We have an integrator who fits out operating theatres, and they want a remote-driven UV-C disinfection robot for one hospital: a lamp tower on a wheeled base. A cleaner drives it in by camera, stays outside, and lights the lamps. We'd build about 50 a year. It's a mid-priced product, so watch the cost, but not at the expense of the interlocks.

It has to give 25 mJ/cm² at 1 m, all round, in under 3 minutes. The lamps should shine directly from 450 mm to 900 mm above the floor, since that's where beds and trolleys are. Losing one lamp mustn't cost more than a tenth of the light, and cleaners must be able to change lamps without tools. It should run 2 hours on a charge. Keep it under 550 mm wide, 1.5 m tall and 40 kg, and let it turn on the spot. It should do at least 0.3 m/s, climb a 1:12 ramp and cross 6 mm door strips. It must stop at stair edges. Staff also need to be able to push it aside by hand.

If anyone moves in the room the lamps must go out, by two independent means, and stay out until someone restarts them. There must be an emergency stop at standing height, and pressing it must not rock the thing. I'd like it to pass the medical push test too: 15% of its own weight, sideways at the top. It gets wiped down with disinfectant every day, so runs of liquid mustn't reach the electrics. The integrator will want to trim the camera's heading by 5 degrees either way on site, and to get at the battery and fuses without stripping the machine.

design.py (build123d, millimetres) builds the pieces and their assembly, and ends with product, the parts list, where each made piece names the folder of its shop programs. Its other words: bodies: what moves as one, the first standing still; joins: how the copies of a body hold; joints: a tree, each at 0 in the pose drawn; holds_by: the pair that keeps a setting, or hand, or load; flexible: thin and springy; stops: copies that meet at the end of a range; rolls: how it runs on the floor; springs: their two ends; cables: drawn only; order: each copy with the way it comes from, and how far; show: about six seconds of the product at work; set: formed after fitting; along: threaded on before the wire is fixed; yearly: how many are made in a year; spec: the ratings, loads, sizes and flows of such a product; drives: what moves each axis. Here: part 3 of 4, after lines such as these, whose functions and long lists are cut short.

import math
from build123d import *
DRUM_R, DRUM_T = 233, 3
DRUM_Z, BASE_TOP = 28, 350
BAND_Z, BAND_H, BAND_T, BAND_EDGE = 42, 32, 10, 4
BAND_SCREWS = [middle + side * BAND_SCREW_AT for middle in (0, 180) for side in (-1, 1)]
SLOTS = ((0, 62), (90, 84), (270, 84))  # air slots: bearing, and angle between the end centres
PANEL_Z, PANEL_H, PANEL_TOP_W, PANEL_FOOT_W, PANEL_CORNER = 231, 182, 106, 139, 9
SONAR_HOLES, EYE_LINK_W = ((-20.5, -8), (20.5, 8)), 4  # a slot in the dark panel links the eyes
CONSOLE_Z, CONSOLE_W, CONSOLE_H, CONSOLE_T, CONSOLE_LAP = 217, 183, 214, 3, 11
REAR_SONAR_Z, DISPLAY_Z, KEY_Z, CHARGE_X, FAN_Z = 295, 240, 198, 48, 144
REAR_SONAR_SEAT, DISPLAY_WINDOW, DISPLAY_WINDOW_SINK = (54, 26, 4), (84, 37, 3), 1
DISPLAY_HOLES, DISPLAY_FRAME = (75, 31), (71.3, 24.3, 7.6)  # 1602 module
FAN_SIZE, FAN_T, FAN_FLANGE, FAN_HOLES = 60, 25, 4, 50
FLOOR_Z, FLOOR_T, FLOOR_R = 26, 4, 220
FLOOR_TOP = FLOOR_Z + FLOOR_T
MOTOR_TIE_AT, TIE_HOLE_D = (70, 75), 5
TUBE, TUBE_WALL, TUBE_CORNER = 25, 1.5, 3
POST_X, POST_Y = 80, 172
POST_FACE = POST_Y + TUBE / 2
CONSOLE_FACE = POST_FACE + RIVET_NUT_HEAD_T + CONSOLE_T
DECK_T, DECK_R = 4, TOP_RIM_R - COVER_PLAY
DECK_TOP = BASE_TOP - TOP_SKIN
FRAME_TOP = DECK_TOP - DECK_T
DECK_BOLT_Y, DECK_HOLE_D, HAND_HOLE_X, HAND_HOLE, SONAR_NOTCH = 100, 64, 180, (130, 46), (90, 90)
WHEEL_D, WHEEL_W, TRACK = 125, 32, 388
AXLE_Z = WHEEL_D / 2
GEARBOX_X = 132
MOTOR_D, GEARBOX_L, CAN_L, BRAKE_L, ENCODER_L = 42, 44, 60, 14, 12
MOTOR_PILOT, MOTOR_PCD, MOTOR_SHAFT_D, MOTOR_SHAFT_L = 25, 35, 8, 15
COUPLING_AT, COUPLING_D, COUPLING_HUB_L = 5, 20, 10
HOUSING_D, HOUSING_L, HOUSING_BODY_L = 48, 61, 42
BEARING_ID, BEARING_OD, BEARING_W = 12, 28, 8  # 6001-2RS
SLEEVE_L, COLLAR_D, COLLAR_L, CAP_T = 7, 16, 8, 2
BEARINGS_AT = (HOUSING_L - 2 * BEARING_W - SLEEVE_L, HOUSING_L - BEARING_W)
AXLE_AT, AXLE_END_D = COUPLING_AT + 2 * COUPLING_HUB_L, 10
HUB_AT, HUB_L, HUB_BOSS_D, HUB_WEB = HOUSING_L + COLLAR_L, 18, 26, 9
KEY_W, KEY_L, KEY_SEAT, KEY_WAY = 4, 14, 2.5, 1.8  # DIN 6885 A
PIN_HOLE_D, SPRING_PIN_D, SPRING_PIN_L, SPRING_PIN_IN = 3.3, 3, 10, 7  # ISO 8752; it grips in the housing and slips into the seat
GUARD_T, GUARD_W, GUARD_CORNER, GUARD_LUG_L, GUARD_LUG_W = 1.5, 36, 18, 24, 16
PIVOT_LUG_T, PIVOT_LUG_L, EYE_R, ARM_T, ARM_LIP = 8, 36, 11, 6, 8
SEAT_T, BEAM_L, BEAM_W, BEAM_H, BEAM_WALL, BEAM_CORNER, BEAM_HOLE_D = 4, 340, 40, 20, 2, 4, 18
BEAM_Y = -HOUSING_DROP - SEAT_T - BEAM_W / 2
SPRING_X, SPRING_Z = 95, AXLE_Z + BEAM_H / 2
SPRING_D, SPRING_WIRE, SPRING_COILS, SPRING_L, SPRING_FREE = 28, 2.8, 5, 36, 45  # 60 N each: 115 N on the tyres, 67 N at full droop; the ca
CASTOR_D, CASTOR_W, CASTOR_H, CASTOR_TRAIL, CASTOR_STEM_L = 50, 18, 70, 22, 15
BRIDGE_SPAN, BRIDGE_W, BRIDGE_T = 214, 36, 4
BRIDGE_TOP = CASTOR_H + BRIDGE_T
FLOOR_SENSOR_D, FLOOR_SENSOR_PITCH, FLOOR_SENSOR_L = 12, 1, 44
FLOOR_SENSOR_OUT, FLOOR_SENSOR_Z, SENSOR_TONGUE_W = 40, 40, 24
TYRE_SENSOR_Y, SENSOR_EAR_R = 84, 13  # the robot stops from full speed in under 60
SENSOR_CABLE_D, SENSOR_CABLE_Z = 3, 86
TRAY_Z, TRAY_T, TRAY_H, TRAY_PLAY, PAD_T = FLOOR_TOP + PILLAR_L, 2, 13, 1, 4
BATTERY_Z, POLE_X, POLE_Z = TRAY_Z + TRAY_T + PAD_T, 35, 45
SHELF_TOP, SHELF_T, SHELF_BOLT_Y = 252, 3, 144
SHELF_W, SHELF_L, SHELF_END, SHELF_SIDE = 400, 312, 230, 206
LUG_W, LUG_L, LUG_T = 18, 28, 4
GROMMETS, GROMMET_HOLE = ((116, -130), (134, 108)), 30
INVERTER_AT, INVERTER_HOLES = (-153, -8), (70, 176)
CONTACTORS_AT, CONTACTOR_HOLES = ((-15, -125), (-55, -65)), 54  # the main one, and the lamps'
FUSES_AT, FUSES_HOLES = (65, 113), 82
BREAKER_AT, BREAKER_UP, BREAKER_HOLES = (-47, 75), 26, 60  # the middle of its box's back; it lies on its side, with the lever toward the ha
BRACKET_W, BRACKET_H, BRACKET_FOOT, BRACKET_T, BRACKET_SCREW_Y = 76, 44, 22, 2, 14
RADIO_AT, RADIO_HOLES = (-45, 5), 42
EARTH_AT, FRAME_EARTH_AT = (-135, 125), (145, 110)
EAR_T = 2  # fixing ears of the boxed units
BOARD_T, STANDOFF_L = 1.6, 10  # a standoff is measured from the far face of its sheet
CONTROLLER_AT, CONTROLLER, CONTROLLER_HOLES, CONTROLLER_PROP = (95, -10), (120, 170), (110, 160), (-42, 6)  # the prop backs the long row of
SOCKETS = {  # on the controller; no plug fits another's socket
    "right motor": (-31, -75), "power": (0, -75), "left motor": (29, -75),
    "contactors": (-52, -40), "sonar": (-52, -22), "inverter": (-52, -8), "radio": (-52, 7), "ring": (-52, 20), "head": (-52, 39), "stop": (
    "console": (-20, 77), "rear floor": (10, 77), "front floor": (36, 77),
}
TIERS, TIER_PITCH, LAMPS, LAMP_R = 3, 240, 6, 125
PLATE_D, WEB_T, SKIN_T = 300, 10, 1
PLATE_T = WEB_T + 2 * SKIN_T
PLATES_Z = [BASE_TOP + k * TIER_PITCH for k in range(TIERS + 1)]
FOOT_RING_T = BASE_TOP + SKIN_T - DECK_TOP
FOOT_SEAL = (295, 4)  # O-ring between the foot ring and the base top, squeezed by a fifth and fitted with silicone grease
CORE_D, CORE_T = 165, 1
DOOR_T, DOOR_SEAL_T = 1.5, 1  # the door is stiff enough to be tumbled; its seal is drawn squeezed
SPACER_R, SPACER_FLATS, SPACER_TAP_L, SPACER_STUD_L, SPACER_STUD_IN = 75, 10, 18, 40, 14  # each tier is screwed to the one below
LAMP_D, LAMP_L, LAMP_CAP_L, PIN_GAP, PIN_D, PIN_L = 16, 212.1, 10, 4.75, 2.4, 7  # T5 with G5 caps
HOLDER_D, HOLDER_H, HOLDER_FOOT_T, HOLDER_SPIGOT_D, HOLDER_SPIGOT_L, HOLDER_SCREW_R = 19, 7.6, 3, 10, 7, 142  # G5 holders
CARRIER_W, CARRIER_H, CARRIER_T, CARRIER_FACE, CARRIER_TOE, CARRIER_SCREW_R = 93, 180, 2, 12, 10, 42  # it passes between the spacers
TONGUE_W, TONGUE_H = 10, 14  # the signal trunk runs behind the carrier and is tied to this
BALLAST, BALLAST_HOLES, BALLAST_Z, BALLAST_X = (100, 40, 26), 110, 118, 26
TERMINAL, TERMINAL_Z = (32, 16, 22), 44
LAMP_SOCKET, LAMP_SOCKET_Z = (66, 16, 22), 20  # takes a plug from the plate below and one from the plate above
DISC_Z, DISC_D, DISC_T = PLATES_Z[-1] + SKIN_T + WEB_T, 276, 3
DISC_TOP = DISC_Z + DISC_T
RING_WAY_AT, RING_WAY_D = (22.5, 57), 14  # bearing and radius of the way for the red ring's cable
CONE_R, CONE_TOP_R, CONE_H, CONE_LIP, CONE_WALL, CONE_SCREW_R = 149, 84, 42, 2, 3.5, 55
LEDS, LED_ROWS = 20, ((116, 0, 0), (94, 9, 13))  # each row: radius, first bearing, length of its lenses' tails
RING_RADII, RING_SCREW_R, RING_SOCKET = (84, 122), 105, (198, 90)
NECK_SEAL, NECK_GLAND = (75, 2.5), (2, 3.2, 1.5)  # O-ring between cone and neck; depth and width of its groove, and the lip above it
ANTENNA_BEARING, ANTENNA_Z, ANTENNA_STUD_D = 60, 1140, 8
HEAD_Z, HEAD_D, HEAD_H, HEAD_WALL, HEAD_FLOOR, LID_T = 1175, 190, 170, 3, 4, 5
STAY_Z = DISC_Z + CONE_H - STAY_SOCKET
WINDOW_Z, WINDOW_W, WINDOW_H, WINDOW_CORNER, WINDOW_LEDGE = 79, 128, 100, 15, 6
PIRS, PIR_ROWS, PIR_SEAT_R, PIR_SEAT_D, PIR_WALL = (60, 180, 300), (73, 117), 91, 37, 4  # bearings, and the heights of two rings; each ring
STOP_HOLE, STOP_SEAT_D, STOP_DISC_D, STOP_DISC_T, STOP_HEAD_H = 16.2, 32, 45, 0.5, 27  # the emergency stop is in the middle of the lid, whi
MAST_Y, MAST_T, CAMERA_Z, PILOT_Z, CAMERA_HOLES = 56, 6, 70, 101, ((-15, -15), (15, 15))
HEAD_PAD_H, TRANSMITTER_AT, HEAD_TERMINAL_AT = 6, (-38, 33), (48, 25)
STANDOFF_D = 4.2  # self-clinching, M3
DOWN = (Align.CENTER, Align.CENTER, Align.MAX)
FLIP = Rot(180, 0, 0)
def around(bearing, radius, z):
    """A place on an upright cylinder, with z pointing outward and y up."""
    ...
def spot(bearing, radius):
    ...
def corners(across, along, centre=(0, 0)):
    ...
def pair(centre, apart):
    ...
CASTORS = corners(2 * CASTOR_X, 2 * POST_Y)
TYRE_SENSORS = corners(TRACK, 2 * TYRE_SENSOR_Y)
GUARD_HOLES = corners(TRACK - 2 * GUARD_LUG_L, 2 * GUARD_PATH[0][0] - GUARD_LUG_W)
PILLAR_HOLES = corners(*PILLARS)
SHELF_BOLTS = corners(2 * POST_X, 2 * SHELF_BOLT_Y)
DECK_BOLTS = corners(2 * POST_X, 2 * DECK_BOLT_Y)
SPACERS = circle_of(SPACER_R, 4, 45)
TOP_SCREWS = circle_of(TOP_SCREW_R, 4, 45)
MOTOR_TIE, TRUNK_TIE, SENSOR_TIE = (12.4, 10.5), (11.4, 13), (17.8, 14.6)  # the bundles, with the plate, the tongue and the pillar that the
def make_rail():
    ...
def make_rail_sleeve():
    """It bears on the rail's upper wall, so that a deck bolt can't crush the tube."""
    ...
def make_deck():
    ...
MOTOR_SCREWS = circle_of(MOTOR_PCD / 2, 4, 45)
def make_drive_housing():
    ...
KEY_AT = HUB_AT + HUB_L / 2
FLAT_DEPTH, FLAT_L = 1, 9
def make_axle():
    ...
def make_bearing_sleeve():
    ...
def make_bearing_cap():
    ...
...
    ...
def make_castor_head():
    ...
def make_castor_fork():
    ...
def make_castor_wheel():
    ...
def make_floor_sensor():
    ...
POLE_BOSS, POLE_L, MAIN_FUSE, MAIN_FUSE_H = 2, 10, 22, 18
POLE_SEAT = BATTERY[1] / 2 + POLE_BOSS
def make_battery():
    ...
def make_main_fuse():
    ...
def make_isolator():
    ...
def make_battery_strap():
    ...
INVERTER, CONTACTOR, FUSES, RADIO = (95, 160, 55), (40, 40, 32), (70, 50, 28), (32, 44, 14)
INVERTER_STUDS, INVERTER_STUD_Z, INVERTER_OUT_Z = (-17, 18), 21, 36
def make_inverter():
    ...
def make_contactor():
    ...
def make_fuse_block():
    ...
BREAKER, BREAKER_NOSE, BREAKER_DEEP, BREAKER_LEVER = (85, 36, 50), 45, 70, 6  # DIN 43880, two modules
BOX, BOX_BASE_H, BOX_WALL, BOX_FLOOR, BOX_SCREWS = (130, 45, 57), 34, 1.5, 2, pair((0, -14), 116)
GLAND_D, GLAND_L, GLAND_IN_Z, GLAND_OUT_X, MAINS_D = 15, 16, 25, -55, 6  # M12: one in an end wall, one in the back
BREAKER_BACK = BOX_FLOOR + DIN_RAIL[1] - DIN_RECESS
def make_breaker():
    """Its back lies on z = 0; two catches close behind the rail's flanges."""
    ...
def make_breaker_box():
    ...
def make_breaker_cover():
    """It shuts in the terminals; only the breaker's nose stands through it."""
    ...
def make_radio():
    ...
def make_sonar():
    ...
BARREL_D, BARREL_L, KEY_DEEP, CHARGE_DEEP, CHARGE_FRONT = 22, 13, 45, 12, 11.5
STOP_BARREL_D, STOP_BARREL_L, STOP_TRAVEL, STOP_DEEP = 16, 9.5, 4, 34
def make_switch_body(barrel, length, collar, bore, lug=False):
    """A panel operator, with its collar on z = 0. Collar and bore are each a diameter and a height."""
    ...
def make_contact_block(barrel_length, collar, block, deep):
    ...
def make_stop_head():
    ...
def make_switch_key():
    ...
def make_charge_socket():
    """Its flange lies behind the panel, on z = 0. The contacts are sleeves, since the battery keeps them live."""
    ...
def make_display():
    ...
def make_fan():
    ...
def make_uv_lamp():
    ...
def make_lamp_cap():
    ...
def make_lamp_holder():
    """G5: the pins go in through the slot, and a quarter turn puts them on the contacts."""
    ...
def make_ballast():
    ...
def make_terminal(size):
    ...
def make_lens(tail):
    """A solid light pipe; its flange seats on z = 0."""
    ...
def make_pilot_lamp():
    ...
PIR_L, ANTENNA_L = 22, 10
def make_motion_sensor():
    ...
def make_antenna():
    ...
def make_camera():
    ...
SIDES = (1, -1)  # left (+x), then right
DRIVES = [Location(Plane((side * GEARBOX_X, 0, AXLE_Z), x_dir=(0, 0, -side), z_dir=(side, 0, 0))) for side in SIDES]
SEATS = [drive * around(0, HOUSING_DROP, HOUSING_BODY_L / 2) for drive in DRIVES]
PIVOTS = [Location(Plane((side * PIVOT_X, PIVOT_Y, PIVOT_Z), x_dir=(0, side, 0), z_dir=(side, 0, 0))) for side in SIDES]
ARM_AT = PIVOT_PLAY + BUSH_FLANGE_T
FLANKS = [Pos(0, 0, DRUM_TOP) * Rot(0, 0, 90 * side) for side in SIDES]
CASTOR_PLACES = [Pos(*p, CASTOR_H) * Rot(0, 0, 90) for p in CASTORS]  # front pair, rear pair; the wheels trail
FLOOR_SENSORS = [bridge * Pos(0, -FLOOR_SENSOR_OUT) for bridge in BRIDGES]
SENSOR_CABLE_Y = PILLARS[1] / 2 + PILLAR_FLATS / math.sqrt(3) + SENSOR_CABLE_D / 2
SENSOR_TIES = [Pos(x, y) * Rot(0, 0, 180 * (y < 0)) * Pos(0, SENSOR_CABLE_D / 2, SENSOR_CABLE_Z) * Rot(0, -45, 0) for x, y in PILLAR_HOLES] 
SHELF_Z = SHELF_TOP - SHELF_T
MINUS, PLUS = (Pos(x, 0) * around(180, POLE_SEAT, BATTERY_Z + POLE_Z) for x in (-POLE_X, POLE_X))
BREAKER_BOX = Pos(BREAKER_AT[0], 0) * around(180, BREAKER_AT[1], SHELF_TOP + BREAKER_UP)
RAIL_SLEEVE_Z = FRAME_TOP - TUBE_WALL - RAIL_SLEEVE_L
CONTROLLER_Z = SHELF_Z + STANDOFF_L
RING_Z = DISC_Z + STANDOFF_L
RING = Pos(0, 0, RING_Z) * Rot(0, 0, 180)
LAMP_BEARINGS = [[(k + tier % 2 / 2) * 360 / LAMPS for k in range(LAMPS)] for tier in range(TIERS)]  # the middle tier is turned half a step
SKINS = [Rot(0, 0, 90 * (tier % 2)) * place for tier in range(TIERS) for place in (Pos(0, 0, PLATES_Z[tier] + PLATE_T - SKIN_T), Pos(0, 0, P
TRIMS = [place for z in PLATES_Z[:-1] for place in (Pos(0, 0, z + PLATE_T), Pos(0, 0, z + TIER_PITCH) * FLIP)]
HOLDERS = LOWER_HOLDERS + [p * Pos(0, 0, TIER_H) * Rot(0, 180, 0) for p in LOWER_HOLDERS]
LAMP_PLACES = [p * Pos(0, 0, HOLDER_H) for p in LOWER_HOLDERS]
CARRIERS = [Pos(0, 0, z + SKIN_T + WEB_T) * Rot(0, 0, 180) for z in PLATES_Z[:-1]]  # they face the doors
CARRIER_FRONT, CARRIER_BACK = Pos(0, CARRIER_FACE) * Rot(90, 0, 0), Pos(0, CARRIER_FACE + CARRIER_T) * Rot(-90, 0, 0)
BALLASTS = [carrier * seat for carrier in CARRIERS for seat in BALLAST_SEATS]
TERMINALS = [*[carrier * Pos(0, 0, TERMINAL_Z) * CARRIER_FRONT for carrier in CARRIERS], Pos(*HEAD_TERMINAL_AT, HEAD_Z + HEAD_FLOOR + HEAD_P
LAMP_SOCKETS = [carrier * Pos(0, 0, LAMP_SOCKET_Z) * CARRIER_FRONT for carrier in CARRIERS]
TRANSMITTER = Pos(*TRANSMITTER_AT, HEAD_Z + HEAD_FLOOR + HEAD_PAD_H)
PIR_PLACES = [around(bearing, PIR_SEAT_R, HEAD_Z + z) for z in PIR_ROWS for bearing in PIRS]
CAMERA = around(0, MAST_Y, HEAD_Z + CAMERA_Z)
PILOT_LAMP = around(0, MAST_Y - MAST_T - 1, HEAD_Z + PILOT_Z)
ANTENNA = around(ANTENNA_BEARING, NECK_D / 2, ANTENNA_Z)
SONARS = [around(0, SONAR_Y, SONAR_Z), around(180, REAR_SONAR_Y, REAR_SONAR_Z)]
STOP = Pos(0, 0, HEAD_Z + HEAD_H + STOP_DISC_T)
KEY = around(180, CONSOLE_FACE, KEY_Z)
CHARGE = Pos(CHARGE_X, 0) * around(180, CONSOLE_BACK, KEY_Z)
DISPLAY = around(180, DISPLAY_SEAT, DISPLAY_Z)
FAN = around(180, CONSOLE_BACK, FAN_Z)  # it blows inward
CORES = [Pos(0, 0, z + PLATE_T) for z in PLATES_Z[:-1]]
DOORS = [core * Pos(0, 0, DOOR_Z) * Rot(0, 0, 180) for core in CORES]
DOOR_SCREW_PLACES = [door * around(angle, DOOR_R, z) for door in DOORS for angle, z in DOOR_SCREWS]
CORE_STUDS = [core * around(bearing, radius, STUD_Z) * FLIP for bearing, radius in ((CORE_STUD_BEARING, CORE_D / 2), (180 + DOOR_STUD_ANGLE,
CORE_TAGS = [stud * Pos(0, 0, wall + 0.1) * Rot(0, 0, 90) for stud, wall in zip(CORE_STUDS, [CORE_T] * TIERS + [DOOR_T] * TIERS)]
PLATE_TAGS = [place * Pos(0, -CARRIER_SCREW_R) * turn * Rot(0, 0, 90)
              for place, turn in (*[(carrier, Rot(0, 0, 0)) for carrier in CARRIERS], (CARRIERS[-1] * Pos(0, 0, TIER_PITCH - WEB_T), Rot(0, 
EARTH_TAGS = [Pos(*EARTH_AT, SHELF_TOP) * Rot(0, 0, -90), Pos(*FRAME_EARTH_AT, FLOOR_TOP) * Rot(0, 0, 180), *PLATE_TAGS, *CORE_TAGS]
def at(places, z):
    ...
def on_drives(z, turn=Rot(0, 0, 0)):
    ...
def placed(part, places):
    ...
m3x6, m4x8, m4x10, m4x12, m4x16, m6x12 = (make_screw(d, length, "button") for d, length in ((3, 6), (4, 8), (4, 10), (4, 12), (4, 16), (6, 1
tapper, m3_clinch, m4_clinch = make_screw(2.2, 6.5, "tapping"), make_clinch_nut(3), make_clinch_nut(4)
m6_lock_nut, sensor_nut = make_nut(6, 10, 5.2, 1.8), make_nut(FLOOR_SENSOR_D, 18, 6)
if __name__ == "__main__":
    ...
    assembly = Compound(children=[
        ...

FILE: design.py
        *placed(make_rivet_nut(), [Pos(x, 0) * around(180, POST_FACE, z) for x, z in CONSOLE_SCREWS]),  # Rivet nut
        *placed(make_rail(), at(pair((0, 0), 2 * POST_X), FRAME_TOP - TUBE / 2)),  # Rail
        *placed(make_pivot_lug(), [pivot * Pos(0, 0, -PIVOT_LUG_T) for pivot in PIVOTS]),  # Pivot lug
        *placed(make_spring_stem(), at(SPRING_PLACES, FLOOR_TOP)),  # Spring stem
        Pos(0, BEAM_Y, AXLE_Z) * make_cradle_beam(),  # Cradle beam-1
        *placed(make_drive_seat(), SEATS),  # Drive seat
        *placed(make_cradle_arm(), [PIVOTS[0] * Pos(0, 0, ARM_AT), PIVOTS[1] * Pos(0, 0, ARM_AT + ARM_T) * Rot(0, 180, 0)]),  # Cradle arm
        *placed(make_bush(), [pivot * Pos(0, 0, ARM_AT) * FLIP for pivot in PIVOTS]),  # Pivot bush
        *placed(make_shoulder_screw(), PIVOTS),  # Pivot screw
        *placed(make_cradle_spring(), at(SPRING_PLACES, SPRING_Z)),  # Cradle spring
        *placed(make_spring_cap(), at(SPRING_PLACES, SPRING_Z + SPRING_L)),  # Spring cap
        *placed(make_nut(8, 13, 6.8, 2.4), at(SPRING_PLACES, SPRING_CAP_TOP)),  # Spring nut
        *placed(make_drive_housing(), DRIVES),  # Drive housing
        *placed(make_spring_pin(), [seat * p for seat in SEATS for p in at(SEAT_PINS, SPRING_PIN_L - SPRING_PIN_IN)]),  # Spring pin
        *placed(make_screw(6, 16, "button"), [seat * p for seat in SEATS for p in at(SEAT_BOLTS, SEAT_T)]),  # Housing screw
        *placed(make_gear_motor(), DRIVES),  # Gear motor
        *placed(make_motor_shaft(), DRIVES),  # Motor shaft
        *placed(make_coupling_hub(MOTOR_SHAFT_D, 0), on_drives(COUPLING_AT + COUPLING_HUB_L)),  # Coupling motor hub
        *placed(make_coupling_spider(), on_drives(COUPLING_AT + COUPLING_HUB_L)),  # Coupling spider
        *placed(make_coupling_hub(AXLE_END_D, 90), on_drives(AXLE_AT, Rot(0, 180, 0))),  # Coupling axle hub
        *placed(make_set_screw(), [drive * around(180, d / 2 - FLAT_DEPTH + 5, z + COUPLING_HUB_L / 2) for drive in DRIVES for d, z in ((MOTOR_SHAFT_D, COUPLING_AT), (AXLE_END_D, AXLE_AT))]),  # Set screw
        *placed(make_axle(), on_drives(AXLE_AT)),  # Axle
        *placed(make_ring(BEARING_ID, 17.1, BEARING_W), [drive * Pos(0, 0, z) for drive in DRIVES for z in BEARINGS_AT]),  # Bearing inner ring
        *placed(make_ring(18.3, BEARING_OD, BEARING_W), [drive * Pos(0, 0, z) for drive in DRIVES for z in BEARINGS_AT]),  # Bearing outer ring
        *placed(make_bearing_sleeve(), on_drives(BEARINGS_AT[0] + BEARING_W)),  # Bearing sleeve
        *placed(make_circlip(), on_drives(BEARINGS_AT[0])),  # Circlip
        *placed(make_bearing_cap(), on_drives(HOUSING_L)),  # Bearing cap
        *placed(make_screw(4, 70, "cap"), [drive * p for drive in DRIVES for p in at(MOTOR_SCREWS, HOUSING_L + CAP_T)]),  # Motor screw
        *placed(make_key(), [drive * around(180, BEARING_ID / 2 - KEY_SEAT, KEY_AT) for drive in DRIVES]),  # Wheel key
        *placed(make_wheel_hub(), on_drives(HUB_AT, Rot(0, 0, 90))),  # Wheel hub
        *placed(make_tyre(), on_drives(TRACK / 2 - GEARBOX_X)),  # Tyre
        *placed(make_ring(5.5, 20, 1.5), on_drives(HUB_AT + HUB_L)),  # Wheel washer
        *placed(make_screw(5, 12, "button"), on_drives(HUB_AT + HUB_L + 1.5)),  # Wheel screw
        *placed(make_wheel_guard(), [Pos(side * TRACK / 2, 0, FLOOR_TOP) * Rot(0, 0, 90 * side) for side in SIDES]),  # Wheel guard
        *placed(make_screw(4, 6, "button"), at(GUARD_HOLES, FLOOR_TOP + GUARD_T)),  # Guard screw
        *placed(make_castor_head(), CASTOR_PLACES),  # Castor head
        *placed(make_castor_fork(), CASTOR_PLACES),  # Castor fork
        *placed(make_castor_wheel(), CASTOR_PLACES),  # Castor wheel
        *placed(make_nut(10, 16, 8.4), at(CASTORS, BRIDGE_TOP)),  # Castor nut
        *placed(make_floor_sensor(), [p * Pos(0, 0, FLOOR_SENSOR_Z - CASTOR_H) for p in FLOOR_SENSORS] + at(TYRE_SENSORS, FLOOR_Z)),  # Floor sensor
        *placed(sensor_nut, [p * side for p in FLOOR_SENSORS for side in (FLIP, Pos(0, 0, BRIDGE_T))] + at(TYRE_SENSORS, FLOOR_TOP + GUARD_T)),  # Floor sensor nut
        Pos(*MOTOR_TIE_AT) * around(90, 0, FLOOR_Z + MOTOR_TIE[1] / 2) * make_cable_tie(*MOTOR_TIE),  # Motor cable tie-1
        *placed(make_pillar(), at(PILLAR_HOLES, FLOOR_TOP)),  # Tray pillar
        *placed(make_cable_tie(*SENSOR_TIE), SENSOR_TIES),  # Sensor cable tie
        *placed(m6x12, [p * FLIP for p in at(PILLAR_HOLES, FLOOR_Z)] + at(PILLAR_HOLES, TRAY_Z + TRAY_T)),  # Pillar screw
        Pos(0, 0, TRAY_Z) * make_battery_tray(),  # Battery tray-1
        Pos(0, 0, TRAY_Z + TRAY_T) * make_battery_pad(),  # Battery pad-1
        Pos(0, 0, BATTERY_Z) * make_battery(),  # Battery-1
        PLUS * make_main_fuse(),  # Main fuse-1
        MINUS * make_isolator(),  # Battery isolator-1
        Pos(0, 0, TRAY_Z) * make_battery_strap(),  # Battery strap-1
        Pos(0, 0, SHELF_Z) * make_shelf(),  # Shelf-1
        *placed(make_clinch_nut(5), at(SHELF_BOLTS, SHELF_TOP)),  # Shelf nut
        *placed(make_screw(5, 10, "button"), [p * FLIP for p in at(SHELF_BOLTS, SHELF_Z - LUG_T)]),  # Shelf bolt
        *placed(m4_clinch, [p * FLIP for p in at([*SHELF_M4, EARTH_AT], SHELF_Z)]),  # Equipment nut
        *placed(m3_clinch, [p * FLIP for p in at(RADIO_SCREWS, SHELF_Z)]),  # Radio nut
        *placed(make_grommet(GROMMET_HOLE, SHELF_T), [*at(GROMMETS, SHELF_TOP), Pos(0, 0, DISC_TOP)]),  # Cable grommet
        Pos(*INVERTER_AT, SHELF_TOP) * make_inverter(),  # Inverter-1
        *placed(make_contactor(), at(CONTACTORS_AT, SHELF_TOP)),  # Contactor
        Pos(*FUSES_AT, SHELF_TOP) * make_fuse_block(),  # Fuse block-1
        Pos(*BREAKER_AT, SHELF_TOP) * make_breaker_bracket(),  # Breaker bracket-1
        *placed(m4_clinch, [BREAKER_BOX * p * FLIP for p in at(pair((0, 0), BREAKER_HOLES), -BRACKET_T)]),  # Bracket nut
        BREAKER_BOX * make_breaker_box(),  # Breaker box-1
        *placed(m4x8, [BREAKER_BOX * p for p in at(pair((0, 0), BREAKER_HOLES), BOX_FLOOR)]),  # Breaker box screw
        BREAKER_BOX * Pos(0, 0, BREAKER_BACK) * make_breaker(),  # Mains breaker-1
        BREAKER_BOX * Pos(0, 0, BOX_BASE_H) * make_breaker_cover(),  # Breaker cover-1
        *placed(make_screw(2.9, 9.5, "tapping"), [BREAKER_BOX * p for p in at(BOX_SCREWS, BOX[2])]),  # Breaker cover screw
        Pos(*RADIO_AT, SHELF_TOP) * make_radio(),  # Radio receiver-1
        *placed(m4x8, at(SHELF_M4, SHELF_TOP + EAR_T)),  # Shelf screw
        *placed(make_screw(3, 8, "button"), at(RADIO_SCREWS, SHELF_TOP + EAR_T)),  # Radio screw
        *placed(make_earth_tag(), EARTH_TAGS),  # Earth tag
        *placed(make_ring(4.1, 7.6, LOCK_WASHER_T), [p * Pos(0, 0, TAG_T) for p in EARTH_TAGS]),  # Earth washer

        *placed(m4x8, [p * Pos(0, 0, TAG_T + LOCK_WASHER_T) for p in EARTH_TAGS[:-len(CORE_TAGS)]]),  # Earth screw
        *placed(make_ring(3, STANDOFF_D, STANDOFF_L), at(CONTROLLER_SCREWS, SHELF_Z) + at(RING_SCREWS, DISC_Z)),  # Standoff
        Pos(*CONTROLLER_AT, CONTROLLER_Z) * make_controller(),  # Controller-1
        *placed(m3x6, at(CONTROLLER_SCREWS, CONTROLLER_Z + BOARD_T) + at(RING_SCREWS, RING_Z + BOARD_T)),  # Board screw
        Pos(0, 0, FRAME_TOP) * make_deck(),  # Deck-1
        *placed(m4_clinch, [p * FLIP for p in at(TOP_SCREWS, FRAME_TOP)]),  # Top nut
        *placed(make_clinch_nut(6), [p * FLIP for p in at(SPACERS, FRAME_TOP)]),  # Tower nut
        Pos(0, 0, DECK_TOP) * make_grommet(DECK_HOLE_D, DECK_T),  # Deck grommet-1
        *placed(make_screw(6, 40, "button"), at(DECK_BOLTS, DECK_TOP)),  # Deck bolt
        *placed(make_rail_sleeve(), at(DECK_BOLTS, RAIL_SLEEVE_Z)),  # Rail sleeve
        *placed(m6_lock_nut, [p * FLIP for p in at(DECK_BOLTS, RAIL_SLEEVE_Z)]),  # Deck nut
        make_drum(),  # Drum-1
        make_slot_hood(SLOTS[0][1]),  # Front slot hood-1
        *placed(make_slot_hood(SLOTS[1][1]), [Rot(0, 0, 90 * side) for side in SIDES]),  # Side slot hood
        *placed(make_side_step(), FLANKS),  # Side step
        *placed(make_side_panel(), FLANKS),  # Side panel
        Pos(0, 0, PANEL_Z) * make_front_bezel(),  # Front bezel-1
        Pos(0, 0, PANEL_Z) * make_dark_panel(),  # Dark panel-1
        *placed(make_sonar(), SONARS),  # Sonar
        *placed(tapper, [sonar * p * FLIP for sonar in SONARS for p in at(SONAR_HOLES, -BOARD_T)]),  # Sonar screw
        *placed(make_band(), [Pos(0, 0, BAND_Z) * Rot(0, 0, turn) for turn in (0, 180)]),  # Band
        *placed(make_screw(4, 20, "countersunk"), [around(bearing, DRUM_R + BAND_T, BAND_Z) for bearing in BAND_SCREWS]),  # Band screw
        Pos(0, 0, BASE_TOP) * make_base_top(),  # Base top-1
        *placed(make_screw(4, 10, "countersunk"), at(TOP_SCREWS, BASE_TOP)),  # Top screw
        Rot(0, 0, 180) * make_console(),  # Console-1
        *placed(m4x12, [Pos(x, 0) * around(180, CONSOLE_FACE, z) for x, z in CONSOLE_SCREWS]),  # Console screw
        KEY * make_switch_body(BARREL_D, BARREL_L, (29.5, 9), (19, 9), lug=True),  # Key switch body-1
        KEY * make_switch_key(),  # Key switch key-1
        KEY * Pos(0, 0, -CONSOLE_T) * make_ring(BARREL_D, 29, 6, DOWN),  # Key switch nut-1
        KEY * make_contact_block(BARREL_L, 29.5, (20, 38), KEY_DEEP),  # Key switch contacts-1
        CHARGE * make_charge_socket(),  # Charge socket-1
        CHARGE * Pos(0, 0, CONSOLE_T) * make_nut(16, 18, 2),  # Charge socket nut-1
        DISPLAY * make_display(),  # Display-1
        *placed(tapper, [DISPLAY * p * FLIP for p in at(corners(*DISPLAY_HOLES), -BOARD_T)]),  # Display screw
        around(180, CONSOLE_FACE - DISPLAY_WINDOW_SINK, DISPLAY_Z) * make_display_window(),  # Display window-1
        FAN * make_fan(),  # Fan-1
        *placed(m4x16, [FAN * p for p in at(corners(FAN_HOLES, FAN_HOLES), CONSOLE_T)]),  # Fan screw
        *placed(make_nut(4, 7, 3.2, 1.8), [FAN * p * FLIP for p in at(corners(FAN_HOLES, FAN_HOLES), -FAN_FLANGE)]),  # Fan nut
        Pos(0, 0, DECK_TOP) * make_foot_ring(),  # Foot ring-1
        Pos(0, 0, DECK_TOP + FOOT_RING_T / 2) * make_o_ring(*FOOT_SEAL),  # Foot seal-1
        *placed(make_plate_web(), [Pos(0, 0, z + SKIN_T) for z in PLATES_Z]),  # Plate web
        *placed(make_plate_skin(), SKINS),  # Plate skin
        *placed(make_edge_trim(), TRIMS),  # Edge trim
        *placed(make_lamp_holder(), HOLDERS),  # Lamp holder
        *placed(make_screw(3, 10, "button"), [p * Pos(0, LAMP_R - HOLDER_SCREW_R, HOLDER_FOOT_T) for p in HOLDERS]),  # Holder screw
        *placed(make_spacer(), [p for z in PLATES_Z[:-1] for p in at(SPACERS, z + PLATE_T)]),  # Spacer
        *placed(make_pin(6, SPACER_STUD_L, DOWN), [p for z in PLATES_Z[:-1] for p in at(SPACERS, z + PLATE_T + SPACER_STUD_IN)]),  # Spacer stud
        *placed(make_mirror_core(), CORES),  # Mirror core
        *placed(m3_clinch, [p * FLIP * Pos(0, 0, DOOR_T + DOOR_SEAL_T + CORE_T + 0.05) for p in DOOR_SCREW_PLACES]),  # Door nut
        *placed(make_core_door(), DOORS),  # Core door
        *placed(make_door_seal(), DOORS),  # Door seal
        *placed(m3x6, DOOR_SCREW_PLACES),  # Door screw
        *placed(make_stud(), CORE_STUDS),  # Core stud
        *placed(make_nut(4, 7, 3.2), [p * Pos(0, 0, TAG_T + LOCK_WASHER_T) for p in CORE_TAGS]),  # Core stud nut
        *placed(make_core_gasket(), [Pos(0, 0, z) for z in PLATES_Z[1:]]),  # Core gasket
        *placed(make_ballast_carrier(), CARRIERS),  # Ballast carrier
        *placed(m3_clinch, [carrier * Pos(x, 0, z) * (CARRIER_FRONT if x else CARRIER_BACK) for carrier in CARRIERS for x, z in CARRIER_NUTS]),  # Carrier nut
        *placed(make_cable_tie(*TRUNK_TIE), [carrier * Pos(0, CARRIER_FACE + TRUNK_TIE[1] / 2, CARRIER_H + TONGUE_H / 2) for carrier in CARRIERS]),  # Trunk tie
        *placed(m4x10, [carrier * p for carrier in CARRIERS for p in at(pair((0, 0), 2 * CARRIER_SCREW_R), CARRIER_T)]),  # Carrier screw
        *placed(make_grommet(CARRIER_WAY_D, CARRIER_T), [carrier * Pos(x, 0, z) * CARRIER_FRONT for carrier in CARRIERS for x, z in CARRIER_WAYS]),  # Carrier grommet
        *placed(make_ballast(), BALLASTS),  # Ballast
        *placed(m3x6, [ballast * p for ballast in BALLASTS for p in at(pair((0, 0), BALLAST_HOLES), EAR_T)]),  # Ballast screw
        *placed(make_terminal(TERMINAL), TERMINALS),  # Terminal block
        *placed(make_terminal(LAMP_SOCKET), LAMP_SOCKETS),  # Lamp socket
        *placed(m3x6, [p * Pos(0, 0, EAR_T) for p in TERMINALS[:TIERS] + LAMP_SOCKETS]),  # Terminal screw
        *placed(make_uv_lamp(), LAMP_PLACES),  # UV lamp
        *placed(make_lamp_cap(), [p * end for p in LAMP_PLACES for end in (Pos(0, 0, 0), Pos(0, 0, LAMP_L) * FLIP)]),  # UV lamp cap
        Pos(0, 0, DISC_Z) * make_top_disc(),  # Top disc-1
        *placed(make_screw(6, 25, "button"), at(SPACERS, DISC_TOP)),  # Disc screw
        Pos(*RING_WAY, DISC_TOP) * make_grommet(RING_WAY_D, DISC_T),  # Disc grommet-1
        Pos(0, 0, DISC_TOP) * make_neck(),  # Neck-1
        *placed(make_ring(4.3, 9, 0.8), at(NECK_SCREWS, HEAD_Z + HEAD_FLOOR)),  # Neck washer
        *placed(m4x12, [p * FLIP for p in at(NECK_SCREWS, DISC_Z)] + at(NECK_SCREWS, HEAD_Z + HEAD_FLOOR + 0.8)),  # Neck screw
        ANTENNA * make_antenna(),  # Antenna-1
        RING * make_ring_board(),  # Ring board-1
        Pos(0, 0, DISC_Z) * make_cone(),  # Cone-1
        *placed(m4_clinch, [p * FLIP for p in at(CONE_SCREWS, DISC_Z)]),  # Cone nut
        *placed(make_screw(4, 45, "countersunk"), at(CONE_SCREWS, DISC_Z + CONE_H)),  # Cone screw
        *placed(make_lens(LED_ROWS[0][2]), [Pos(0, 0, DISC_Z) * seat for seat in LENS_SEATS[0]]),  # LED lens
        *placed(make_lens(LED_ROWS[1][2]), [Pos(0, 0, DISC_Z) * seat for seat in LENS_SEATS[1]]),  # Long LED lens
        Pos(0, 0, DISC_Z + CONE_H - NECK_GLAND[2] - NECK_GLAND[1] / 2) * make_o_ring(*NECK_SEAL),  # Neck seal-1
        *placed(make_clear_stay(), at(STAY_PLACES, STAY_Z)),  # Clear stay
        Pos(0, 0, HEAD_Z) * make_head_body(),  # Head body-1
        Pos(0, 0, HEAD_Z + WINDOW_Z) * make_head_window(),  # Head window-1
        *placed(make_motion_sensor(), PIR_PLACES),  # Motion sensor
        *placed(make_nut(24, 30, 4), [p * Pos(0, 0, -PIR_WALL) * FLIP for p in PIR_PLACES]),  # Motion sensor nut
        STOP * make_ring(STOP_HOLE, STOP_DISC_D, STOP_DISC_T, DOWN),  # Stop button disc-1
        STOP * make_switch_body(STOP_BARREL_D, STOP_BARREL_L, (20, 5), (13.3, STOP_TRAVEL + 0.8)),  # Stop button body-1
        STOP * make_stop_head(),  # Stop button head-1
        STOP * Pos(0, 0, -STOP_DISC_T - HEAD_WALL) * make_ring(STOP_BARREL_D, 20, 4, DOWN),  # Stop button nut-1
        STOP * make_contact_block(STOP_BARREL_L, 20, (17.3, 17.8), STOP_DEEP),  # Stop button contacts-1
        CAMERA * make_camera(),  # Camera-1
        *placed(make_screw(2.2, 9.5, "tapping"), [CAMERA * p for p in at(CAMERA_HOLES, 4)]),  # Camera screw
        PILOT_LAMP * make_pilot_lamp(),  # Pilot lamp-1
        TRANSMITTER * make_radio(),  # Video transmitter-1
        *placed(make_screw(2.9, 9.5, "tapping"), at(HEAD_PADS, HEAD_Z + HEAD_FLOOR + HEAD_PAD_H + EAR_T)),  # Head screw
        *placed(make_ring(3, 4, 4, DOWN), at(LID_SCREWS, HEAD_Z + BODY_H)),  # Lid insert
        Pos(0, 0, HEAD_Z + BODY_H) * make_lid_seal(),  # Lid seal-1
        Pos(0, 0, HEAD_Z + HEAD_H - LID_T) * make_head_lid(),  # Head lid-1
        *placed(make_screw(3, 10, "countersunk"), at(LID_SCREWS, HEAD_Z + HEAD_H)),  # Lid screw
    ])


# ---------------------------------------------------------------- wiring

# Supply rails
#   BAT   25.6 V, 20 Ah pack with its own protection -> 25 A main fuse and isolator on its poles -> fuse block (4 mm2 leads); a 5 A charger's socket on a 7.5 A way
#   KEY   25.6 V, 3 A way -> key switch at run -> controller: fan, red ring, floor sensors, camera and transmitter (0.5 A)
#   SAFE  25.6 V, key switch at run or at push -> stop button -> both contactors' coils, precharge, both brakes, two motion loops, each with its relay (0.7 A)
#   PWR   25.6 V, 15 A way -> main contactor -> the controller (1.5 mm2; two bridges of 2 A, 5 A fuse on the board), and -> lamp contactor -> inverter (7 A, 2.5 mm2)
#   5V    1 A converter on the controller: processor, encoders, radio, sonars, display, motion sensors, sounder
#   230V  300 W inverter -> 2 A breaker with a 10 mA residual-current trip -> three-core trunk -> a terminal block in each tier -> nine ballasts -> 18 tubes (0.6 A)
#   earth inverter's case and neutral -> shelf and frame; the trunk's third core -> each plate, mirror core and door, on a tag and a screw or stud of its own
# Loads and inputs
#   wheel motors and encoders   a DRV8871 bridge each, eight-core cable to the motor's plug; 2 A gives the peak of 4.5 N m
#   brakes                      on by spring, 5 N m at each wheel; a MOSFET frees them, or a second one with the key at push; the same cables
#   pushing by hand             what the motors generate goes through a diode into the battery, which holds the bridges under 30 V and the pace near 0.6 m/s
#   stop button                 one contact cuts SAFE: both contactors, brakes and relays all drop; the other tells the processor, which waits for a reset; stop cable
#   main contactor              transistor output, its cable from the contactors' plug; its auxiliary contact shows a weld; a link in the charger's plug holds it and the precharge off
#   precharge                   switched on for 2 to 3 s before the main contactor closes, through a resistor that bears a dead short; if PWR doesn't rise, the contactor stays open
#   lamp contactor              relay K2, its cable from the same plug; it is open while the robot drives, closes before a precharge, and its auxiliary contact shows a weld
#   lamps                       relay K1 on the inverter's remote line, inverter cable; the inverter's status contact lights the red ring without software, and tells the processor
#   motion sensors              two loops of three NC contacts, each carrying one relay's coil current, so that a movement stops the inverter and cuts its supply until a new start, and a broken wire does one of the two; head trunk
#   camera, transmitter, pilot lamp       head trunk to the head's terminal block
#   key, display, fan, rear sonar, charger's link    one loom to the console, with slack to lay it aside
#   floor sensors               the three front ones on one plug, the three rear ones on another, each with an input of its own
#   front sonar, radio, red ring          a plug each on the controller; the radio's coax runs to the neck

def lead(d, finish, *points, end_on="frame"):
    """A cable along straight runs, with each corner bent to over three diameters."""
    points = [p.position if isinstance(p, Location) else Vector(p) for p in points]
    ways = [(b - a).normalized() for a, b in zip(points, points[1:])]
    through = [("frame", points[0], ways[0])]
    for corner, before, after in zip(points[1:], ways, ways[1:]):
        back = 3.3 * d * math.tan(math.radians(before.get_angle(after)) / 2)
        through += [("frame", corner - before * back, before), ("frame", corner + after * back, after)] if back > 0.3 else []
    through.append((end_on, points[-1], ways[-1]))
    return {"d": d, "finish": finish, "through": [[body, [round(v, 2) for v in p], [round(v, 3) for v in way]] for body, p, way in through]}


def rise(place, foot, top):
    return (*place, foot), (*place, top)


def plug(name, top, along=0):
    """Straight up from a plug of the controller."""
    return rise((CONTROLLER_AT[0] + SOCKETS[name][0] + along, CONTROLLER_AT[1] + SOCKETS[name][1]), CONTROLLER_Z + BOARD_T, top)


def fuse_way(x, y, top):
    return rise((FUSES_AT[0] + x, FUSES_AT[1] + y), SHELF_TOP + FUSES[2], top)


def contactor_stud(k, x, top):
    return rise((CONTACTORS_AT[k][0] + x, CONTACTORS_AT[k][1]), SHELF_TOP + CONTACTOR[2] + 8, top)


def coil_lead(k, top):
    """Into the side of a contactor."""
    x, y = CONTACTORS_AT[k][0] + CONTACTOR[0] / 2, CONTACTORS_AT[k][1] + 14
    return lead(3, GREY, *plug("contactors", top, 2 - 4 * k), (x + 16, y, 268), (x, y, 268))


def inverter_stud(k, top):
    return rise((INVERTER_AT[0] + INVERTER_STUDS[k], INVERTER_AT[1] - INVERTER[1] / 2 - 7), SHELF_TOP + INVERTER_STUD_Z + 4, top)[::-1]


def through_shelf(k, x, y, start, end):
    return rise((GROMMETS[k][0] + x, GROMMETS[k][1] + y), start, end)


def lane(name, foot, top):
    """Up the core, beside the ballasts."""
    p = (CARRIERS[0] * Pos(*LANES[name])).position
    return rise((p.X, p.Y), foot, top)


def backed(place, depth, run):
    """Square into the back of a fitting."""
    return place * Pos(0, 0, -depth - run), place * Pos(0, 0, -depth)


def from_tag(place, run):
    """Straight out of an earth tag's sleeve."""
    return place * Pos(TAG_REACH, 0, TAG_SLEEVE / 2), place * Pos(TAG_REACH + run, 0, TAG_SLEEVE / 2)


def motor_cable(side, top):
    """Down beside the battery and along the floor plate; the free bend from the tie to the motor takes the cradle's swing."""
    x, y, z = side * (GEARBOX_X - MOTOR_L + ENCODER_L / 2), MOTOR_TIE_AT[1] - 3.1 * side, FLOOR_TOP + 3.2
    riser = GROMMETS[0][0] + 4 * side
    return lead(6, BLACK, *plug("left motor" if side > 0 else "right motor", top), *through_shelf(0, 4 * side, 5, top, 170),
                (riser, y, 130), (riser, y, z), (x + 8, y, z), (x, MOTOR_PLUG_R + 16, AXLE_Z), (x, MOTOR_PLUG_R, AXLE_Z), end_on="cradle")


def console_lead(k, d, finish, start, *end):
    """Down through the shelf and up again: the loop lets the console be laid aside."""
    foot, y = 116 + 4 * k, 158 - 3 * k
    return lead(d, finish, *start, *through_shelf(1, *spot(60 + 32 * k, 9), start[-1][2], foot), (95, 134, foot), (54, y, foot), *end)


def floor_leads(end, name, top, ways, *over):
    """The three sensors at one end, up through that end's grommet. The far tyre's cable crosses under the battery tray, tied to its pillars."""
    grommet, y, z = int(end > 0), end * TYRE_SENSOR_Y, SENSOR_CABLE_Z
    middle = [(70, end * 140, 96), (0, end * 150, 96), *rise((0, end * (POST_Y + FLOOR_SENSOR_OUT)), 96, FLOOR_SENSOR_Z + FLOOR_SENSOR_L)]
    far = [*[(side * 70, end * SENSOR_CABLE_Y, z) for side in SIDES], *rise((-TRACK / 2, y), z, FLOOR_Z + FLOOR_SENSOR_L)]
    near = rise((TRACK / 2, y), z, FLOOR_Z + FLOOR_SENSOR_L)
    return [lead(SENSOR_CABLE_D, GREY, *plug(name, top + 3.2 * k, 4 * (k - 1)), *[(*p, top + 3.2 * k) for p in over], *through_shelf(grommet, *way, top + 3.2 * k, rest[0][2]), *rest)
            for k, (way, rest) in enumerate(zip(ways, (near, far, middle)))]


def breaker_cores():
    """Inside the box: live and neutral from each gland to the breaker's terminals, and the earth past its side."""
    inlet, end, beside, z = BOX[0] / 2 - BOX_WALL, BREAKER[0] / 2, BREAKER[1] / 2 + 1.5, GLAND_IN_Z
    runs = [(EARTH, (inlet, 0, z + 1.5), (end + 3.5, beside, z + 8), (-end - 3.5, beside, z + 8), *rise((GLAND_OUT_X - 1.5, 0), z + 8, BOX_FLOOR))]
    for side, colour in zip(SIDES, (BROWN, BLUE)):
        runs += [(colour, (inlet, 1.3 * side, z - 1), (end, 9 * side, z - 1)), (colour, (-end, 9 * side, z), *rise((GLAND_OUT_X + 1, 1.3 * side), z, BOX_FLOOR))]
    return [lead(2.4, colour, *[BREAKER_BOX * Pos(*p) for p in points]) for colour, *points in runs]


LANES = {"mains": (-8, -30), "head": (-2.6, 19), "stop": (2.6, 19), "ring": (-2, 23.2), "coax": (2, 23.2)}
RED, BLACK, GREY, WHITE = "#c0281e plastic", "black rubber", "grey plastic", "white plastic"
BROWN, BLUE, EARTH = "#6b4226 plastic", "#2f63b0 plastic", "#7ab530 plastic"
OUT_Z, INVERTER_BACK = SHELF_TOP + INVERTER_OUT_Z, INVERTER_AT[1] + INVERTER[1] / 2
HEAD_TERMINAL_TOP = HEAD_Z + HEAD_FLOOR + HEAD_PAD_H + TERMINAL[2]


def base_cables():
    outlet, earth, pole_top = INVERTER_AT[0] + INVERTER_STUDS[0], INVERTER_AT[0] + INVERTER_STUDS[1], BATTERY_Z + POLE_Z + MAIN_FUSE / 2
    pole_y, fuses_back = POLE_SEAT + MAIN_FUSE_H / 2, FUSES_AT[1] + FUSES[1] / 2
    mains_in, mains_out = (BREAKER_BOX * Pos(BOX[0] / 2 - BOX_WALL, 0, GLAND_IN_Z)).position, (BREAKER_BOX * Pos(GLAND_OUT_X, 0, BOX_FLOOR)).position
    return [
        lead(5, RED, *rise((POLE_X, pole_y), pole_top, 180), *rise((POLE_X, 167), 232, 268), (POLE_X, fuses_back, 268)),
        lead(5, BLACK, *rise((-POLE_X, pole_y), pole_top, 228), (22, pole_y, 228), *rise((45, 165), 240, 272), (45, fuses_back, 272)),
        lead(4, RED, *fuse_way(-26, -5, 314), (22, 0, 314), *contactor_stud(0, 10, 314)[::-1]),
        lead(4, RED, *contactor_stud(0, -10, 308), *contactor_stud(1, 10, 308)[::-1]),
        lead(4, RED, *contactor_stud(1, -10, 311), *inverter_stud(0, 311)),
        lead(4, BLACK, *fuse_way(-31, -19, 308), (-45, 50, 306), (-97, -10, 300), (-97, -95, 300), *inverter_stud(1, 300)),
        lead(3, RED, *contactor_stud(0, -7, 302), *plug("power", 302, -4)[::-1]),
        lead(3, RED, *contactor_stud(0, 13.5, 305), *plug("power", 305, 4)[::-1]),
        lead(3, BLACK, *fuse_way(-20, -19, 306), *plug("power", 292)[::-1]),
        motor_cable(1, 306), motor_cable(-1, 296),
        coil_lead(0, 284), coil_lead(1, 280),
        lead(3, GREY, *plug("sonar", 330), (0, -150, 330), *backed(SONARS[0] * Pos(0, -6), BOARD_T + 5, 20)),
        lead(3, GREY, *plug("inverter", 319), (24, 45, 319), (-40, 82, 314), (INVERTER_AT[0] + 4, 88, 300), (INVERTER_AT[0] + 4, INVERTER_BACK, 300)),
        lead(4, GREY, *plug("radio", 284), *rise((RADIO_AT[0], RADIO_AT[1] - 12), 284, SHELF_TOP + RADIO[2])),
        *floor_leads(-1, "front floor", 280, ((9, -3), (4, -7), (-2, -9)), (146, -110)),
        *floor_leads(1, "rear floor", 275, [spot(bearing, 9) for bearing in (15, 340, 305)]),
        console_lead(0, 2.4, GREY, plug("console", 284, 10), (54, 170, FAN_Z), FAN * Pos(-FAN_SIZE / 2 + 0.25, 0, -FAN_T / 2 - 3)),
        console_lead(1, 3, RED, plug("console", 289, 5), (54, 157, KEY_Z - 12), (10, 157, KEY_Z - 12)),
        console_lead(2, 2.4, GREY, plug("console", 293), (54, 152, KEY_Z + 3), *backed(CHARGE * Pos(0, 3), CHARGE_DEEP, 10)),
        console_lead(3, 3, GREY, plug("console", 297, -5), (60, 151, KEY_Z), (54, 173, DISPLAY_Z), (24, 173, DISPLAY_Z)),
        console_lead(4, 3, GREY, plug("console", 301, -10), (64, 147, KEY_Z), (62, 164, DISPLAY_Z), (54, 176, REAR_SONAR_Z - 6), (6, 176, REAR_SONAR_Z - 6)),
        console_lead(5, 2.4, RED, fuse_way(-2, -5, 296), (54, 146, KEY_Z + 12), (10, 146, KEY_Z + 12)),
        console_lead(6, 4, BLACK, fuse_way(-14, -5, 302), (CHARGE_X, 152, KEY_Z - 2), backed(CHARGE * Pos(0, -2), CHARGE_DEEP, 0)[1]),
        lead(3, EARTH, (earth, INVERTER_BACK, 262), (earth, 82, 262), *from_tag(EARTH_TAGS[0], 10)[::-1]),
        lead(3, EARTH, (earth + 4, INVERTER_BACK, 296), (earth + 4, 84, 296), (-110, 84, 303), (22, 82, 303), (28, 81.5, 268), (104, 81.5, 268), (112, 100, 268),
             *through_shelf(1, 0, 0, 268, 80), *from_tag(EARTH_TAGS[1], 20)[::-1]),
        lead(MAINS_D, WHITE, (outlet, INVERTER_BACK + 6, OUT_Z), (outlet, mains_in.Y, OUT_Z), mains_in + (-GLAND_L - 8, 0, 0), mains_in),
        *breaker_cores(),
        lead(MAINS_D, WHITE, mains_out, *rise((mains_out.X, 22), mains_out.Z, DECK_TOP),
             *lane("mains", PLATES_Z[0] + 24, CARRIERS[0].position.Z + TERMINAL_Z - 4), trunk_end(0, -4)),
    ]


LOOM_R, LOOM_STEP, LOOM_PITCH = 55, 30, 2.5


def trunk_end(tier, up):
    return CARRIERS[tier] * Pos(LANES["mains"][0], CARRIER_FACE - TERMINAL[2], TERMINAL_Z + up)


def lamp_loom(tier, upper):
    """The flying leads of six holders: inward in the hollow plate, out past the edge trim, round to the door, and into one plug."""
    way, top = LOOM_STEP if upper else -LOOM_STEP, TIER_PITCH - WEB_T
    from_door = [180 - round(bearing) if upper else round(bearing) - 180 for bearing in LAMP_BEARINGS[tier]]
    cables = []
    for k, lamp in enumerate(sorted(from_door, key=lambda angle: abs(angle - way))):
        entry = LAMP_SOCKET_Z + (k - 2.5) * LOOM_PITCH
        hollow, level = (top + WEB_T / 2, top - entry) if upper else (-WEB_T / 2, entry)
        x, y = spot(way, LOOM_R)
        ring = [(*spot(angle, LOOM_R), level) for angle in range(lamp, way, LOOM_STEP if way > lamp else -LOOM_STEP)]
        drop = rise((x, y + k * LOOM_PITCH), level, entry)[not ring:] if upper else [(x, y, entry)]
        points = [(*spot(lamp, LAMP_R - HOLDER_SPIGOT_D / 2), hollow), (*spot(lamp, LOOM_R), hollow), *ring, *drop, (x, CARRIER_FACE - LAMP_SOCKET[2], entry)]
        cables.append(lead(2.4, WHITE, *[CARRIERS[tier] * Pos(*p) for p in points]))
    return cables


def tier_cables(tier):
    def local(*points):
        return [CARRIERS[tier] * Pos(*p) for p in points]

    face, foot, socket_top = CARRIER_FACE - TERMINAL[2], BALLAST_Z - BALLAST[0] / 2, LAMP_SOCKET_Z + LAMP_SOCKET[1] / 2
    cables = [*lamp_loom(tier, False), *lamp_loom(tier, True),
              lead(2.4, GREY, *local(*rise((-10, -4), TERMINAL_Z + TERMINAL[1] / 2, foot))), lead(3, WHITE, *local(*rise((18, -7), foot, socket_top)))]
    for side in SIDES:
        x = side * BALLAST_X
        cables += [lead(2.4, GREY, *local((side * TERMINAL[0] / 2, -2, TERMINAL_Z + 2), (x, -2, TERMINAL_Z + 2), (x, 24, TERMINAL_Z + 2), (x, 24, foot))),
                   lead(3, WHITE, *local((x, 34, foot), (x, 34, TERMINAL_Z - 2), (x, 0, TERMINAL_Z - 2), (x, 0, socket_top)))]
    cables += [lead(2.4, EARTH, *local((2, face, TERMINAL_Z - 4), (2, -20, TERMINAL_Z - 4)), *from_tag(PLATE_TAGS[tier], 11)[::-1]),
               lead(2.4, EARTH, *local((-TERMINAL[0] / 2, -7, TERMINAL_Z - 3), (-60, -14, TERMINAL_Z - 3)), *from_tag(CORE_TAGS[tier], 125)[::-1]),
               lead(2.4, EARTH, *local((8, face, TERMINAL_Z), (8, -40, TERMINAL_Z)), *from_tag(CORE_TAGS[TIERS + tier], 130)[::-1])]
    if tier < TIERS - 1:
        rung = CARRIERS[tier].position.Z + TERMINAL_Z
        cables.append(lead(MAINS_D, WHITE, trunk_end(tier, 4), *lane("mains", rung + 4, rung + TIER_PITCH - 4), trunk_end(tier + 1, -4)))
    else:
        cables.append(lead(2.4, EARTH, trunk_end(tier, 4), *local(*rise(LANES["mains"], TERMINAL_Z + 4, CARRIER_H)), *from_tag(PLATE_TAGS[TIERS], 12)[::-1]))
    return cables

def head_cables():
    def terminal(x, y, top):
        return rise((HEAD_TERMINAL_AT[0] + x, HEAD_TERMINAL_AT[1] + y), HEAD_TERMINAL_TOP, top)

    transmitter_top = HEAD_Z + HEAD_FLOOR + HEAD_PAD_H + RADIO[2]
    return [
        lead(3, GREY, *plug("ring", 292), *lane("ring", 292, DISC_Z - 44), *rise(RING_WAY, DISC_Z - 24, RING_Z + 17), *[RING * Pos(*spot(*RING_SOCKET), z) for z in (17, BOARD_T)]),
        lead(3, BLACK, *rise((RADIO_AT[0] - 10, RADIO_AT[1] + 12), SHELF_TOP + RADIO[2], 306), *lane("coax", 306, DISC_Z - 40), *rise((-2, -8), DISC_Z - 16, ANTENNA_Z), ANTENNA * Pos(0, 0, -ANTENNA_L)),
        lead(5, GREY, *plug("head", 300), *lane("head", 300, DISC_Z - 40), *rise((4, -2), DISC_Z - 16, HEAD_Z + 56), *terminal(-11, -3, HEAD_Z + 56)[::-1]),
        lead(4, GREY, *plug("stop", 306), *lane("stop", 306, DISC_Z - 40), *rise((-5, 2), DISC_Z - 16, HEAD_Z + 110), *rise((-5, 33), HEAD_Z + 110, HEAD_Z + 66),
             *rise((4, 6), HEAD_Z + 66, STOP.position.Z - STOP_DEEP)),  # the loop lets the lid be lifted off
        *[lead(2.4, GREY, *terminal(x, y, place.position.Z), *backed(place, PIR_L, 20))
          for (x, y), place in zip(((12, -4), (12, 4), (7, 5), (6, 0), (1, -5), (-5, -5)), PIR_PLACES)],
        lead(2.4, GREY, *terminal(7, -5, HEAD_Z + CAMERA_Z + 2), *backed(CAMERA * Pos(0, 2), 0, 30)),
        lead(2, RED, *terminal(-6, 5, HEAD_Z + PILOT_Z), *backed(PILOT_LAMP, 4, 20)),
        lead(2.4, GREY, *terminal(-12, 5, HEAD_Z + 46), *rise((TRANSMITTER_AT[0], TRANSMITTER_AT[1] + 10), HEAD_Z + 46, transmitter_top)),
        lead(2.4, BLACK, *rise((TRANSMITTER_AT[0], TRANSMITTER_AT[1] - 10), transmitter_top, HEAD_Z + CAMERA_Z - 2), *backed(CAMERA * Pos(0, -2), 0, 30)),
    ]


# ---------------------------------------------------------------- order of assembly

def copies(name, *numbers):
    return [f"{name}-{n}" for n in numbers]


def run_of(name, first, count):
    return copies(name, *range(first, first + count))


def put(names, way=None, travel=None, **more):
    step = {"put": [names] if isinstance(names, str) else names, **more}
    return step | {"from": [round(v, 4) for v in way], "travel": travel} if way is not None else step


def group(name, steps, *way, **more):
    return [{"group": name, "steps": steps}, put("@" + name, *way, **more)]


def out_of(place):
    return tuple(place.z_axis.direction)


def into(place):
    return tuple(-place.z_axis.direction)


ABOVE, BELOW, FRONT, REAR = (0, 0, 1), (0, 0, -1), (0, -1, 0), (0, 1, 0)


def bearing_rings(n):
    return [f"Bearing inner ring-{n}", f"Bearing outer ring-{n}"]


def drive_steps(n):
    out, back = out_of(DRIVES[n - 1]), into(DRIVES[n - 1])
    return group(f"drive {n}", [
        put(f"Drive housing-{n}"), put(run_of("Spring pin", 2 * n - 1, 2), FRONT, 10),
        *group(f"axle {n}", [
            put(f"Axle-{n}"), put(bearing_rings(2 * n), back, 40), put(f"Bearing sleeve-{n}", back, 32), put(bearing_rings(2 * n - 1), back, 25),
            put(f"Circlip-{n}", back, 16), put(f"Coupling axle hub-{n}", back, 14), put(f"Set screw-{2 * n}", REAR, 10)], out, 50),
        *group(f"motor {n}", [
            put([f"Gear motor-{n}", f"Motor shaft-{n}"]), put(f"Coupling motor hub-{n}", out, 14), put(f"Set screw-{2 * n - 1}", REAR, 10), put(f"Coupling spider-{n}", out, 12)], back, 30),
        put(f"Bearing cap-{n}", out, 30), put(run_of("Motor screw", 4 * n - 3, 4), out, 75), put(f"Wheel key-{n}", REAR, 30),
        *group(f"wheel {n}", [put(f"Wheel hub-{n}"), put(f"Tyre-{n}", back, 36)], out, 45),
        put(f"Wheel washer-{n}", out, 5), put(f"Wheel screw-{n}", out, 15),
    ], REAR, 80)


def cradle_steps():
    """Built on the bench with both drives, brought in from the side, and lowered over the springs' stems."""
    return [
        *group("cradle", [
            put("Cradle beam-1"), put(copies("Drive seat", 1, 2), REAR, 20), put(copies("Cradle arm", 1, 2), FRONT, 30),
            *[put(f"Pivot bush-{k + 1}", into(pivot), 10) for k, pivot in enumerate(PIVOTS)],
            *drive_steps(1), *drive_steps(2), put(run_of("Housing screw", 1, 8), FRONT, 20)], path=[[0, 0, 130], [2 * FLOOR_R + 20, 0, 0]]),
        *[put(f"Pivot screw-{k + 1}", out_of(pivot), 25) for k, pivot in enumerate(PIVOTS)],
        put(copies("Cradle spring", 1, 2), ABOVE, 60), put(copies("Spring cap", 1, 2), ABOVE, 55), put(copies("Spring nut", 1, 2), ABOVE, 16)]


def castor(n):
    return [f"Castor head-{n}", f"Castor fork-{n}", f"Castor wheel-{n}"]


def earthing(n, way=ABOVE):
    return [put(f"Earth tag-{n}", way, 12), put(f"Earth washer-{n}", way, 12), put(f"Earth screw-{n}", way, 12)]


def breaker_steps():
    return group("breaker", [
        put("Breaker bracket-1"), put(copies("Bracket nut", 1, 2), FRONT, 6), put("Breaker box-1", REAR, 20), put(copies("Breaker box screw", 1, 2), REAR, 40),
        put("Mains breaker-1", REAR, 60), put("Breaker cover-1", REAR, 55), put(copies("Breaker cover screw", 1, 2), REAR, 14)], ABOVE, 70)


def chassis_steps():
    sideways = [[0, 0, 70], [300, 0, 0]]
    return [
        put("Floor plate-1"), put(copies("Castor bridge", 1, 2) + copies("Pivot lug", 1, 2) + copies("Spring stem", 1, 2), ABOVE, 20),
        put(run_of("Post", 1, 4), ABOVE, 100), put(run_of("Shelf lug", 1, 4), ABOVE, 20), put(copies("Rail", 1, 2), ABOVE, 40),
        put(run_of("Rivet nut", 1, 4), REAR, 14), *earthing(2),
        *[step for n in (1, 2) for step in (*group(f"floor sensor {n}", [put(f"Floor sensor-{n}"), put(f"Floor sensor nut-{2 * n - 1}", ABOVE, 22)], BELOW, 20), put(f"Floor sensor nut-{2 * n}", ABOVE, 14))],
        *[put(castor(n), BELOW, 70) for n in (1, 2, 3, 4)], put(run_of("Castor nut", 1, 4), ABOVE, 20), *cradle_steps(),
        put(copies("Wheel guard", 1, 2), ABOVE, 120), put(run_of("Guard screw", 1, 4), ABOVE, 10), put("Motor cable tie-1", in_place="tied"),
        put(run_of("Floor sensor", 3, 4), ABOVE, 20), put(run_of("Floor sensor nut", 5, 4), ABOVE, 45),
        put(run_of("Tray pillar", 1, 4), ABOVE, 70), put(run_of("Pillar screw", 1, 4), BELOW, 16), put(run_of("Sensor cable tie", 1, 4), in_place="tied"),
        put("Battery tray-1", path=sideways), put(run_of("Pillar screw", 5, 4), ABOVE, 16), put("Battery pad-1", path=sideways),
        *group("deck", [put("Deck-1"), put(run_of("Top nut", 1, 4) + run_of("Tower nut", 1, 4), BELOW, 6), put("Deck grommet-1", ABOVE, 10)], ABOVE, 30),
        put(run_of("Deck bolt", 1, 4), ABOVE, 45), *[put(f"Rail sleeve-{k + 1}", path=[[0, 0, -36], [3 * x, 0, 0]]) for k, (x, _) in enumerate(DECK_BOLTS)],
        put(run_of("Deck nut", 1, 4), BELOW, 14),
        *group("shelf", [
            put("Shelf-1"), put(run_of("Shelf nut", 1, 4), ABOVE, 6), put(run_of("Equipment nut", 1, len(SHELF_M4) + 1) + copies("Radio nut", 1, 2), BELOW, 6), put(run_of("Standoff", 1, 5), BELOW, 12),
            put(copies("Cable grommet", 1, 2), ABOVE, 10), put(["Inverter-1", *copies("Contactor", 1, 2), "Fuse block-1", "Radio receiver-1"], ABOVE, 70), *breaker_steps(),
            put(run_of("Shelf screw", 1, len(SHELF_M4)) + copies("Radio screw", 1, 2), ABOVE, 12), *earthing(1),
            put("Controller-1", ABOVE, 60), put(run_of("Board screw", 1, 5), ABOVE, 10)], path=[[0, 0, 4], [SHELF_W / 2 + 240, 0, 0]]),
        put(run_of("Shelf bolt", 1, 4), BELOW, 14)]


def battery_steps():
    """Through the hatch, with the drum on."""
    return [put("Battery-1", path=[[0, 0, TRAY_H - TRAY_T - PAD_T + 1], [0, 380, 0]]), put("Battery strap-1", in_place="tied"), put(["Main fuse-1", "Battery isolator-1"], REAR, 14)]
